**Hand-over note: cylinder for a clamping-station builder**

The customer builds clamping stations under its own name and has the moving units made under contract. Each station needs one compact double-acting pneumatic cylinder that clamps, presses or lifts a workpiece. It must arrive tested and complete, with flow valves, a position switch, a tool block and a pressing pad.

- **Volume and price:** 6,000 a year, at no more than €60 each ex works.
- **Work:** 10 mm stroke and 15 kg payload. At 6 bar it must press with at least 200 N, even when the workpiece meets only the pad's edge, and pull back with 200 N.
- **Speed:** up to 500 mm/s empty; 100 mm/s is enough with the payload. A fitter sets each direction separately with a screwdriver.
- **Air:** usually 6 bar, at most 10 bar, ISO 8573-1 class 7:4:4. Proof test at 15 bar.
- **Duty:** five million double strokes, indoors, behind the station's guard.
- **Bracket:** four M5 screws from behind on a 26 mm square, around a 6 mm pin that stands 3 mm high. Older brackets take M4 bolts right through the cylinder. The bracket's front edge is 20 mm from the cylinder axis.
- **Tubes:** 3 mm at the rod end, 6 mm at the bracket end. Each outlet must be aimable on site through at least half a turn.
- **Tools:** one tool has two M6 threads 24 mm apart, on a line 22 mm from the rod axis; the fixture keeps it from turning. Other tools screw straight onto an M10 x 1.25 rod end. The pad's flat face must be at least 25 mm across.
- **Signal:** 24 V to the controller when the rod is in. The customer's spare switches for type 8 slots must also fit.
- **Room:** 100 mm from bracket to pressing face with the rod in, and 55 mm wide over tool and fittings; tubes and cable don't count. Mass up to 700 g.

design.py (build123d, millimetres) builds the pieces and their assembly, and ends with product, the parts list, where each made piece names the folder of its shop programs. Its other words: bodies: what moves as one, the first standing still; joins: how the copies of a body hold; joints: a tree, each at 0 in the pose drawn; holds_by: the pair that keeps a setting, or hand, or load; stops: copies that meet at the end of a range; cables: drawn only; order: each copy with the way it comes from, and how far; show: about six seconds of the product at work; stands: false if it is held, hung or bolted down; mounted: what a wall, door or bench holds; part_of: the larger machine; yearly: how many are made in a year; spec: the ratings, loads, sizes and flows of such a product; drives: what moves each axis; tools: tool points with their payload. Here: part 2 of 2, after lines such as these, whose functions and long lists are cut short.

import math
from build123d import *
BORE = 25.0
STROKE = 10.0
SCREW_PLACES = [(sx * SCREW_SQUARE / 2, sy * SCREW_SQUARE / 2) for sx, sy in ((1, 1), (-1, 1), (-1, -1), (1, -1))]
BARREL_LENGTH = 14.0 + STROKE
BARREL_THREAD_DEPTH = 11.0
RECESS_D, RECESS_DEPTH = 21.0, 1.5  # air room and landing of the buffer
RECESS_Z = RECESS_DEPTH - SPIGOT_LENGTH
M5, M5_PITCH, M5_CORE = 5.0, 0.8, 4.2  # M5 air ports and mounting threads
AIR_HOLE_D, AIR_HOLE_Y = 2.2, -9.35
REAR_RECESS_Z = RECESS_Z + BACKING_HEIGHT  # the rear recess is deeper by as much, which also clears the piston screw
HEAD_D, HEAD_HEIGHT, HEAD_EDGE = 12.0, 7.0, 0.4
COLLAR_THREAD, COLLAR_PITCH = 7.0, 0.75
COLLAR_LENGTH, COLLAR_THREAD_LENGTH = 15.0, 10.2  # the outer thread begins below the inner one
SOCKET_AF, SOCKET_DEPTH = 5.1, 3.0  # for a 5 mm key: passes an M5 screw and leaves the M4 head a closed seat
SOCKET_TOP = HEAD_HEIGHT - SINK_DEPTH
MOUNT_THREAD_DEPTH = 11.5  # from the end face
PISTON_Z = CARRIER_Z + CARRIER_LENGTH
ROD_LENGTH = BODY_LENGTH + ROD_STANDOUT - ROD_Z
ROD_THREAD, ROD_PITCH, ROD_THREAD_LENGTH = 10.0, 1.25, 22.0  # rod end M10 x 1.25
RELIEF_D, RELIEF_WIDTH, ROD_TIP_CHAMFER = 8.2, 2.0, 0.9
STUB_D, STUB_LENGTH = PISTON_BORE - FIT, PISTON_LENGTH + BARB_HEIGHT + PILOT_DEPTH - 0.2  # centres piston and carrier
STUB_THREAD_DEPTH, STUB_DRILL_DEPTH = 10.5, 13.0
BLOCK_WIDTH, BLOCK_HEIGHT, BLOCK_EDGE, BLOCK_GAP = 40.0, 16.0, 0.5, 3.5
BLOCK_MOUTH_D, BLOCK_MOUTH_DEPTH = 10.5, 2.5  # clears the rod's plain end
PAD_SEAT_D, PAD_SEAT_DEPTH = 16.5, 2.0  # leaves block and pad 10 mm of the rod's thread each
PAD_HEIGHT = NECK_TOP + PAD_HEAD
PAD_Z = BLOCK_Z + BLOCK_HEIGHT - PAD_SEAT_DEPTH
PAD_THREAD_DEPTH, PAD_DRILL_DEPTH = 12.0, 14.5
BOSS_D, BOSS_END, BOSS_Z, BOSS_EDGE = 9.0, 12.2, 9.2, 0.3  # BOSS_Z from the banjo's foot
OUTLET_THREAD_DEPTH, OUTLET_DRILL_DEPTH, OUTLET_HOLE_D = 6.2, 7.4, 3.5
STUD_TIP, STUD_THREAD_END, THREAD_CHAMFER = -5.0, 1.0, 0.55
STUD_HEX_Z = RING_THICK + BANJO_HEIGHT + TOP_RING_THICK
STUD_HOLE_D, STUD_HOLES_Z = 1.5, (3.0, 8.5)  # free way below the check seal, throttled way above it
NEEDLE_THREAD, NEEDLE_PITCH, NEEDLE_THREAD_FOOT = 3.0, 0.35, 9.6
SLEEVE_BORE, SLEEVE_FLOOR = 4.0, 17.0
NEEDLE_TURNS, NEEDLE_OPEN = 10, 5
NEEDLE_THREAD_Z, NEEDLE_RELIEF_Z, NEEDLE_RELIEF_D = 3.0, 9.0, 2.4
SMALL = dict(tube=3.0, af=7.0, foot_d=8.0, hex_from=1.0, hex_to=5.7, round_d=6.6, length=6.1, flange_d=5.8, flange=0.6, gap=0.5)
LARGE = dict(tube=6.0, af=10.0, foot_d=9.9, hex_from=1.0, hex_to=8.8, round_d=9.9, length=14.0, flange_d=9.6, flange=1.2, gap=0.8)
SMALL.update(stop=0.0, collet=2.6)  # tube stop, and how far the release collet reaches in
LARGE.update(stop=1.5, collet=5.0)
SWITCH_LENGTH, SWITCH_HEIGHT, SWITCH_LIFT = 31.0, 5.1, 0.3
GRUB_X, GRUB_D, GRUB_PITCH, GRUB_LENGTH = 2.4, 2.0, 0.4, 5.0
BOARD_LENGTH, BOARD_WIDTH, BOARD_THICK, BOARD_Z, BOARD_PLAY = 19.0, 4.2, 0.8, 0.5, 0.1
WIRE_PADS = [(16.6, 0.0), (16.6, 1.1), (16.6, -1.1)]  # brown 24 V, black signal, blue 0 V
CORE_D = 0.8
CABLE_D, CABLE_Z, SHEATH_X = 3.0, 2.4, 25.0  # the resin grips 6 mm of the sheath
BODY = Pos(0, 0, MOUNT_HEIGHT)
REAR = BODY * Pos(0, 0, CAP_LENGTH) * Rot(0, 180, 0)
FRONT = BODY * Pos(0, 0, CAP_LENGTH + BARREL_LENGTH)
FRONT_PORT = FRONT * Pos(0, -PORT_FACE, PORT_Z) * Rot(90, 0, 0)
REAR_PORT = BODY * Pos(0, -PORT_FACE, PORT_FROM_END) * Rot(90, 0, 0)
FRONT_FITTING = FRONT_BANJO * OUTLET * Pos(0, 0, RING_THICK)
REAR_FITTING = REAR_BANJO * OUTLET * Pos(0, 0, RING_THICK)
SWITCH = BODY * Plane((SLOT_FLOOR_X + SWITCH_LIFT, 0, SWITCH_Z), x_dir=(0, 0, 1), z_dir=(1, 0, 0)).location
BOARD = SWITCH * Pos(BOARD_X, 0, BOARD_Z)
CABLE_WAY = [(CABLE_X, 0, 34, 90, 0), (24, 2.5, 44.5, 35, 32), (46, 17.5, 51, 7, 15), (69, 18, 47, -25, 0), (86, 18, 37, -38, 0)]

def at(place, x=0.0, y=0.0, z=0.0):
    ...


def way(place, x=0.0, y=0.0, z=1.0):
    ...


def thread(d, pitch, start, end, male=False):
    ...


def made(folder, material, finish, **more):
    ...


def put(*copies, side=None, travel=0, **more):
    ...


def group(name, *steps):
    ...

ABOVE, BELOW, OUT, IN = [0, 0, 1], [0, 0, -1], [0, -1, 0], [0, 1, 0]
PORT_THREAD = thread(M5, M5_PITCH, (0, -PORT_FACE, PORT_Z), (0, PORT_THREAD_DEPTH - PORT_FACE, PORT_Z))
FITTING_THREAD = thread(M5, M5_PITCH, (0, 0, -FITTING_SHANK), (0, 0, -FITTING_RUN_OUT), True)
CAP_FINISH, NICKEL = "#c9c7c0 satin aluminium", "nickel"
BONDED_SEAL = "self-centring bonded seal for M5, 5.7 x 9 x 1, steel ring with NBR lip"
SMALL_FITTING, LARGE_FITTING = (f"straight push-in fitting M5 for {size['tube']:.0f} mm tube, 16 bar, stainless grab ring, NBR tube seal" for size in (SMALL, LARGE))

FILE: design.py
def valve_steps(n, end, size, outlet):
    """One flow valve is built aside and screwed into its port."""
    return [
        group(f"{end} needle", put(f"Needle-{n}"), put(f"Needle O-ring-{n}", side=OUT, travel=6)),
        group(f"{end} stud", put(f"@{end} needle"), put(f"Valve stud-{n}", side=IN, travel=22),
              put(f"Stud ring-{n}", side=IN, travel=22), put(f"Stud O-ring-{n}", side=IN, travel=22), put(f"Check seal-{n}", side=IN, travel=14)),
        group(f"{end} fitting", put(f"{size} fitting-1", f"{size} collet-1"),
              put(f"Sealing ring-{n + 2}", f"Sealing lip-{n + 2}", side=[-v for v in outlet], travel=7)),
        group(f"{end} valve", put(f"Banjo-{n}"), put(f"@{end} fitting", side=outlet, travel=8),
              put(f"@{end} stud", side=OUT, travel=22), put(f"Sealing ring-{n}", f"Sealing lip-{n}", side=IN, travel=7)),
        put(f"@{end} valve", side=OUT, travel=22),
    ]


def valve_joints(n, end, port, swivel):
    """The stud is slackened to aim the banjo, and clamps it again with 1 N m. The needle is set with a screwdriver."""
    place = {"at": at(port), "axis": OUT}
    return [
        {"name": f"{end} clamp", "type": "screw", "on": "body", "moves": f"{end} stud", **place, "pitch": M5_PITCH,
         "range": [0, 360 * (STUD_HEX_Z - STUD_TIP) / M5_PITCH], "comes_out": True},
        {"name": f"{end} swivel", "type": "hinge", "on": "body", "moves": f"{end} banjo", **place, "range": swivel,
         "after": {f"{end} clamp": SLACKENED}, "holds_by": [f"Valve stud-{n}", f"Stud ring-{n}"]},
        {"name": f"{end} throttle", "type": "screw", "on": f"{end} stud", "moves": f"{end} needle", **place, "pitch": NEEDLE_PITCH,
         "range": THROTTLE, "holds_by": [f"Needle O-ring-{n}", f"Valve stud-{n}"]},
    ]


def exhaust(end, mouth, size, cap, floor):
    """The needle throttles and shuts the outgoing air only; incoming air always passes the check seal."""
    throttle = f"{end} throttle"
    return {"of": "air", "bar": 10, "in": at(cap, 0, AIR_HOLE_Y, floor - RECESS_DEPTH / 2), "out": at(mouth, z=size["length"] - 1),
            "open": {throttle: THROTTLE[1]}, "shut": {throttle: THROTTLE[0]}, "bore": STUD_HOLE_D}


PISTON_AREA = math.pi / 4 * BORE**2
PAD_FACE = at(BODY, z=PAD_Z + PAD_HEIGHT)
FRONT_SWIVEL, REAR_SWIVEL = [-25, 205], [-123, 199]  # until a fitting meets the block or the other valve
SLACKENED = 90  # a quarter turn of the stud frees its banjo
THROTTLE = [-360 * NEEDLE_OPEN, 360 * (NEEDLE_TURNS - NEEDLE_OPEN)]  # from the seat to the rolled rim

product = {
    "name": "Compact pneumatic cylinder 25 x 10 with flow valves, switch and pad",
    "yearly": 6000,
    "part_of": "clamping station",
    "stands": False,
    "mounted": [f"Collar screw-{n}" for n in range(5, 9)],
    "pieces": {
        "Barrel": made("barrel", "aluminium 6063-T6", "#d4d5d2 satin aluminium", threads=[
            thread(COLLAR_THREAD, COLLAR_PITCH, (x, y, z), (x, y, abs(z - BARREL_THREAD_DEPTH))) for x, y in SCREW_PLACES for z in (0, BARREL_LENGTH)]),
        "Front cap": made("front_cap", "aluminium 6061-T6", CAP_FINISH, threads=[PORT_THREAD]),
        "Rear cap": made("rear_cap", "aluminium 6061-T6", CAP_FINISH, threads=[PORT_THREAD]),
        "Collar screw": made("collar_screw", "bolt steel 23MnB4", "zinc steel", threads=[  # thread lock, 4 N m
            thread(COLLAR_THREAD, COLLAR_PITCH, (0, 0, -COLLAR_LENGTH), (0, 0, COLLAR_THREAD_LENGTH - COLLAR_LENGTH), True),
            thread(M5, M5_PITCH, (0, 0, SOCKET_TOP - SOCKET_DEPTH), (0, 0, HEAD_HEIGHT - MOUNT_THREAD_DEPTH))]),
        "Cap O-ring": {"bought": "ORING 22.5x1.5", "material": "rubber NBR", "finish": "black rubber"},
        "Rod bush": {"bought": "wrapped bronze bush ISO 3547, 10 x 12 x 8, greased", "material": "phosphor bronze", "finish": "bronze", "grams": 2.4},
        "Rod seal": {"bought": "snap-in rod seal with wiper lip and retaining nose 10 x 15 x 3.2, polyurethane", "material": "TPU", "finish": "#c9a45c plastic", "grams": 0.4},
        "Piston rod": made("piston_rod", "stainless steel 303", "stainless steel", threads=[
            thread(ROD_THREAD, ROD_PITCH, (0, 0, ROD_LENGTH + RELIEF_WIDTH), (0, 0, ROD_LENGTH + ROD_THREAD_LENGTH), True),
            thread(M5, M5_PITCH, (0, 0, -STUB_LENGTH), (0, 0, STUB_THREAD_DEPTH - STUB_LENGTH))]),
        "Piston": made("piston", "aluminium 6061-T6", "aluminium"),
        "Piston seal": {"bought": "two-way pneumatic piston seal 25 x 19 x 2.3, NBR", "material": "rubber NBR", "finish": "black rubber", "grams": 0.5},
        "Piston O-ring": {"bought": "ORING 7.5x1.5", "material": "rubber NBR", "finish": "black rubber"},
        "Magnet carrier": made("magnet_carrier", "aluminium 6061-T6", "aluminium"),
        "Magnet ring": {"bought": "bonded NdFeB ring magnet 20 x 14 x 2.5, axial", "finish": "#3a3a3c plastic", "grams": 2.4},
        "Guide ring": {"bought": "split precision guide ring 25 x 23 x 2.5, acetal", "material": "acetal (POM)", "finish": "#ece8dc plastic", "grams": 0.3},
        "Buffer": made("buffer", "TPU", "#d8b24a plastic"),  # 95 Shore A
        "Piston screw": {"bought": "ISO7380 M5x10"},  # pre-coated with thread lock, 2 N m
        "Tool block": made("tool_block", "mild steel S235", "zinc steel", threads=[thread(ROD_THREAD, ROD_PITCH, (0, 0, BLOCK_MOUTH_DEPTH), (0, 0, BLOCK_HEIGHT - PAD_SEAT_DEPTH))]),
        "Pad": made("pad", "free-cutting steel 11SMnPb30", "zinc steel", threads=[thread(ROD_THREAD, ROD_PITCH, (0, 0, 0), (0, 0, PAD_THREAD_DEPTH))]),
        "Banjo": made("banjo", "zinc", "#a9a88f satin zinc", threads=[thread(M5, M5_PITCH, (BOSS_END, 0, BOSS_Z), (BOSS_END - OUTLET_THREAD_DEPTH, 0, BOSS_Z))]),
        "Valve stud": made("valve_stud", "brass C260", NICKEL, set=True, threads=[
            thread(M5, M5_PITCH, (0, 0, STUD_TIP), (0, 0, STUD_THREAD_END), True),
            thread(NEEDLE_THREAD, NEEDLE_PITCH, (0, 0, SLEEVE_FLOOR), (0, 0, NEEDLE_THREAD_FOOT))]),
        "Check seal": {"bought": "non-return lip seal 4.2 x 7.2 x 2, NBR", "material": "rubber NBR", "finish": "black rubber", "grams": 0.05},
        "Stud ring": {"bought": "stainless shim washer 7.2 x 10 x 0.5", "material": "stainless steel 304", "finish": "stainless steel", "grams": 0.15},
        "Stud O-ring": {"bought": "ORING 5.5x1", "material": "rubber NBR", "finish": "black rubber"},
        "Sealing ring": {"bought": BONDED_SEAL, "material": "steel DC01", "finish": "zinc steel", "grams": 0.23},
        "Sealing lip": {"bought": BONDED_SEAL, "material": "rubber NBR", "finish": "black rubber", "grams": 0.01},
        "Needle": made("needle", "brass C360", "brass", threads=[thread(NEEDLE_THREAD, NEEDLE_PITCH, (0, 0, NEEDLE_THREAD_Z), (0, 0, NEEDLE_RELIEF_Z), True)]),
        "Needle O-ring": {"bought": "ORING 2.4x1", "material": "rubber NBR", "finish": "black rubber"},
        "Small fitting": {"bought": SMALL_FITTING, "material": "brass C360", "finish": NICKEL, "grams": 2.2, "threads": [FITTING_THREAD]},  # 1 N m
        "Small collet": {"bought": SMALL_FITTING, "material": "acetal (POM)", "finish": "#b4b0a6 plastic", "grams": 0.04},
        "Large fitting": {"bought": LARGE_FITTING, "material": "brass C360", "finish": NICKEL, "grams": 6.5, "threads": [FITTING_THREAD]},  # 1 N m
        "Large collet": {"bought": LARGE_FITTING, "material": "acetal (POM)", "finish": "#26272b plastic", "grams": 0.16},
        "Switch housing": made("switch_housing", "PA6-GF30", "black plastic", threads=[thread(GRUB_D, GRUB_PITCH, (GRUB_X, 0, 0), (GRUB_X, 0, SWITCH_HEIGHT))]),
        "Switch board": made("switch_board", "FR4", "green"),
        "Potting": {"bought": "clear polyurethane potting resin", "finish": "clear", "grams": 0.1},
        "Switch screw": {"bought": "ISO4026 M2x5"},
    },
    "bodies": {
        "body": [],
        "piston rings": ["Piston seal-1", "Guide ring-1"],  # they slide in the bore, and the piston can turn in them
        "rod": ["Piston rod-1", "Piston-1", "Piston O-ring-1", "Magnet carrier-1", "Magnet ring-1",
                "Buffer-1", "Buffer-2", "Piston screw-1", "Tool block-1", "Pad-1"],
        "front stud": ["Valve stud-1", "Stud O-ring-1", "Check seal-1"],
        "rear stud": ["Valve stud-2", "Stud O-ring-2", "Check seal-2"],
        "front banjo": ["Banjo-1", "Stud ring-1", "Sealing ring-3", "Sealing lip-3", "Small fitting-1", "Small collet-1"],
        "rear banjo": ["Banjo-2", "Stud ring-2", "Sealing ring-4", "Sealing lip-4", "Large fitting-1", "Large collet-1"],
        "front needle": ["Needle-1", "Needle O-ring-1"],
        "rear needle": ["Needle-2", "Needle O-ring-2"],
    },
    "joins": [
        ["Rod bush-1", "Front cap-1", "press"], ["Rod seal-1", "Front cap-1", "snap"],
        ["Magnet ring-1", "Magnet carrier-1", "glue"],  # retaining compound keeps it from rattling in its pocket
        ["Buffer-1", "Piston-1", "snap"], ["Buffer-2", "Magnet carrier-1", "snap"],
        # Each collet also slides in its fitting, to free the tube
        ["Small collet-1", "Small fitting-1", "snap"], ["Large collet-1", "Large fitting-1", "snap"],
        ["Potting-1", "Switch housing-1", "glue"], ["Potting-1", "Switch board-1", "glue"],  # cast resin
    ],
    "joints": [
        {"name": "stroke", "type": "slide", "on": "body", "moves": "piston rings", "at": at(BODY, z=PISTON_Z), "axis": ABOVE, "range": [0, STROKE]},
        {"name": "rod spin", "type": "hinge", "on": "piston rings", "moves": "rod", "at": at(BODY, z=PISTON_Z), "axis": ABOVE,
         "holds_by": ["Piston seal-1", "Piston-1"]},
        *valve_joints(1, "front", FRONT_PORT, FRONT_SWIVEL),
        *valve_joints(2, "rear", REAR_PORT, REAR_SWIVEL),
    ],
    "stops": [
        {"joint": "stroke", "at": 0, "between": ["Buffer-2", "Rear cap-1"]},
        {"joint": "stroke", "at": STROKE, "between": ["Buffer-1", "Front cap-1"]},
        {"joint": "front clamp", "at": 0, "between": ["Valve stud-1", "Stud ring-1"]},
        {"joint": "rear clamp", "at": 0, "between": ["Valve stud-2", "Stud ring-2"]},
        *[{"joint": "front swivel", "at": end, "between": ["Small fitting-1", "Tool block-1"]} for end in FRONT_SWIVEL],
        *[{"joint": "rear swivel", "at": end, "between": ["Large collet-1", "Banjo-1"]} for end in REAR_SWIVEL],
        *[{"joint": f"{side} throttle", "at": end, "between": [f"Needle-{n}", f"Valve stud-{n}"]} for n, side in ((1, "front"), (2, "rear")) for end in THROTTLE],
    ],
    "drives": [{"joint": "stroke", "by": ["Barrel-1", "Piston seal-1"], "rated": round(0.6 * PISTON_AREA), "peak": round(1.0 * PISTON_AREA), "speed": 500}],
    # The buffers take 0.1 J: full speed without payload, throttled to 110 mm/s with it.
    # The block closes to 3.5 mm on the cap, so the cylinder works behind the machine's guard.
    "tools": [{"on": "Pad-1", "at": PAD_FACE, "payload_kg": 15}],
    # Air: 6 bar from the machine's 5/2 valve to the two fittings; its dump valve vents both lines on an emergency stop.
    # 24 V DC, fused at 0.1 A in the controller, through the switch cable: brown 24 V, blue 0 V.
    # The reed contact puts 24 V on the black core, which goes to a digital input, and lights the lamp.
    # It closes at about 3 mT: the magnet gives it 7 mT with the rod in and under 1 mT with the rod out.
    # Only the first stretch of the 2.5 m cable is drawn
    "cables": [
        {"d": CABLE_D, "finish": "#a9aa9e plastic", "through": [
            ["body", at(SWITCH, SHEATH_X, 0, CABLE_Z), ABOVE],
            *[["body", at(BODY, x, y, z), way(Rot(0, 0, sweep) * Rot(0, 90 - slope, 0))] for x, y, z, slope, sweep in CABLE_WAY]]},
        *[{"d": CORE_D, "finish": f"{colour} plastic", "through": [
            ["body", at(BOARD, x, y, BOARD_THICK + CORE_D / 2), ABOVE],
            ["body", at(SWITCH, SHEATH_X, side, CABLE_Z + rise), ABOVE]]}
          for (x, y), colour, side, rise in zip(WIRE_PADS, ("brown", "black", "blue"), (0, 0.5, -0.5), (0.55, -0.3, -0.3))],
    ],
    # Bore, bush, rod and all seals are greased for life (lithium soap, NLGI 2) before they meet.
    # The rod enters the front cap from outside, piston end first, so neither its thread nor its flats pass seal and bush;
    # it is then held by the flats while the piston is screwed on.
    # The block is run on by hand and held by its sides while the pad locks it with 15 N m.
    # Each stud's rim is rolled in as soon as its needle is inside
    "order": [
        group("rear cap", put("Rear cap-1"), put("Cap O-ring-2", side=ABOVE, travel=6)),
        group("front cap", put("Front cap-1"), put("Rod bush-1", side=BELOW, travel=14), put("Rod seal-1", side=ABOVE, travel=8),
              put("Cap O-ring-1", side=BELOW, travel=6)),
        group("piston", put("Piston-1"), put("Piston seal-1", side=ABOVE, travel=8), put("Buffer-1", side=ABOVE, travel=5),
              put("Guide ring-1", side=BELOW, travel=5)),
        group("carrier", put("Magnet carrier-1"), put("Buffer-2", side=BELOW, travel=5), put("Magnet ring-1", side=ABOVE, travel=6)),
        group("front cap and rod", put("@front cap"), put("Piston rod-1", side=ABOVE, travel=35), put("@piston", side=BELOW, travel=12),
              put("Piston O-ring-1", side=BELOW, travel=7), put("@carrier", side=BELOW, travel=7), put("Piston screw-1", side=BELOW, travel=16)),
        put("Barrel-1"),
        put("@rear cap", side=BELOW, travel=8),
        put(*[f"Collar screw-{n}" for n in range(5, 9)], side=BELOW, travel=25),
        put("@front cap and rod", side=ABOVE, travel=28),
        put(*[f"Collar screw-{n}" for n in range(1, 5)], side=ABOVE, travel=25),
        *valve_steps(1, "front", "Small", way(FRONT_FITTING)),
        *valve_steps(2, "rear", "Large", way(REAR_FITTING)),
        group("switch", put("Switch housing-1"), put("Switch board-1", side=[-1, 0, 0], travel=6), put("Potting-1", in_place="poured"),
              put("Switch screw-1", side=[1, 0, 0], travel=8)),
        put("@switch", side=ABOVE, travel=50),
        put("Tool block-1", side=ABOVE, travel=28),
        put("Pad-1", side=ABOVE, travel=12),
    ],
    "show": [
        {"move": {"stroke": STROKE}, "seconds": 0.8},
        {"move": {"stroke": 0}, "seconds": 0.8},
        {"move": {"front throttle": 720, "rear throttle": 720}, "seconds": 0.8},
        {"move": {"stroke": STROKE}, "seconds": 0.4},
        {"move": {"rod spin": 90}, "seconds": 1.0},
        {"move": {"stroke": 0}, "seconds": 0.4},
        {"move": {"stroke": STROKE}, "seconds": 0.4},
        {"move": {"rod spin": 0}, "seconds": 1.0},
        {"move": {"stroke": 0}, "seconds": 0.4},
    ],
    "spec": {
        "grams": 610,
        "volts": 24,
        "loads": [{"on": "Pad-1", "newtons": round(PISTON_AREA), "way": BELOW, "at": PAD_FACE}, {"in": "Barrel-1", "bar": 15}],  # proof pressure
        "mates": [["Collar screw-5", "M5"], ["Piston rod-1", "M10x1.25"], ["Front cap-1", "M5"], ["Rear cap-1", "M5"]],
        "flows": [exhaust("front", FRONT_FITTING, SMALL, FRONT, RECESS_Z), exhaust("rear", REAR_FITTING, LARGE, REAR, REAR_RECESS_Z)],
    },
}
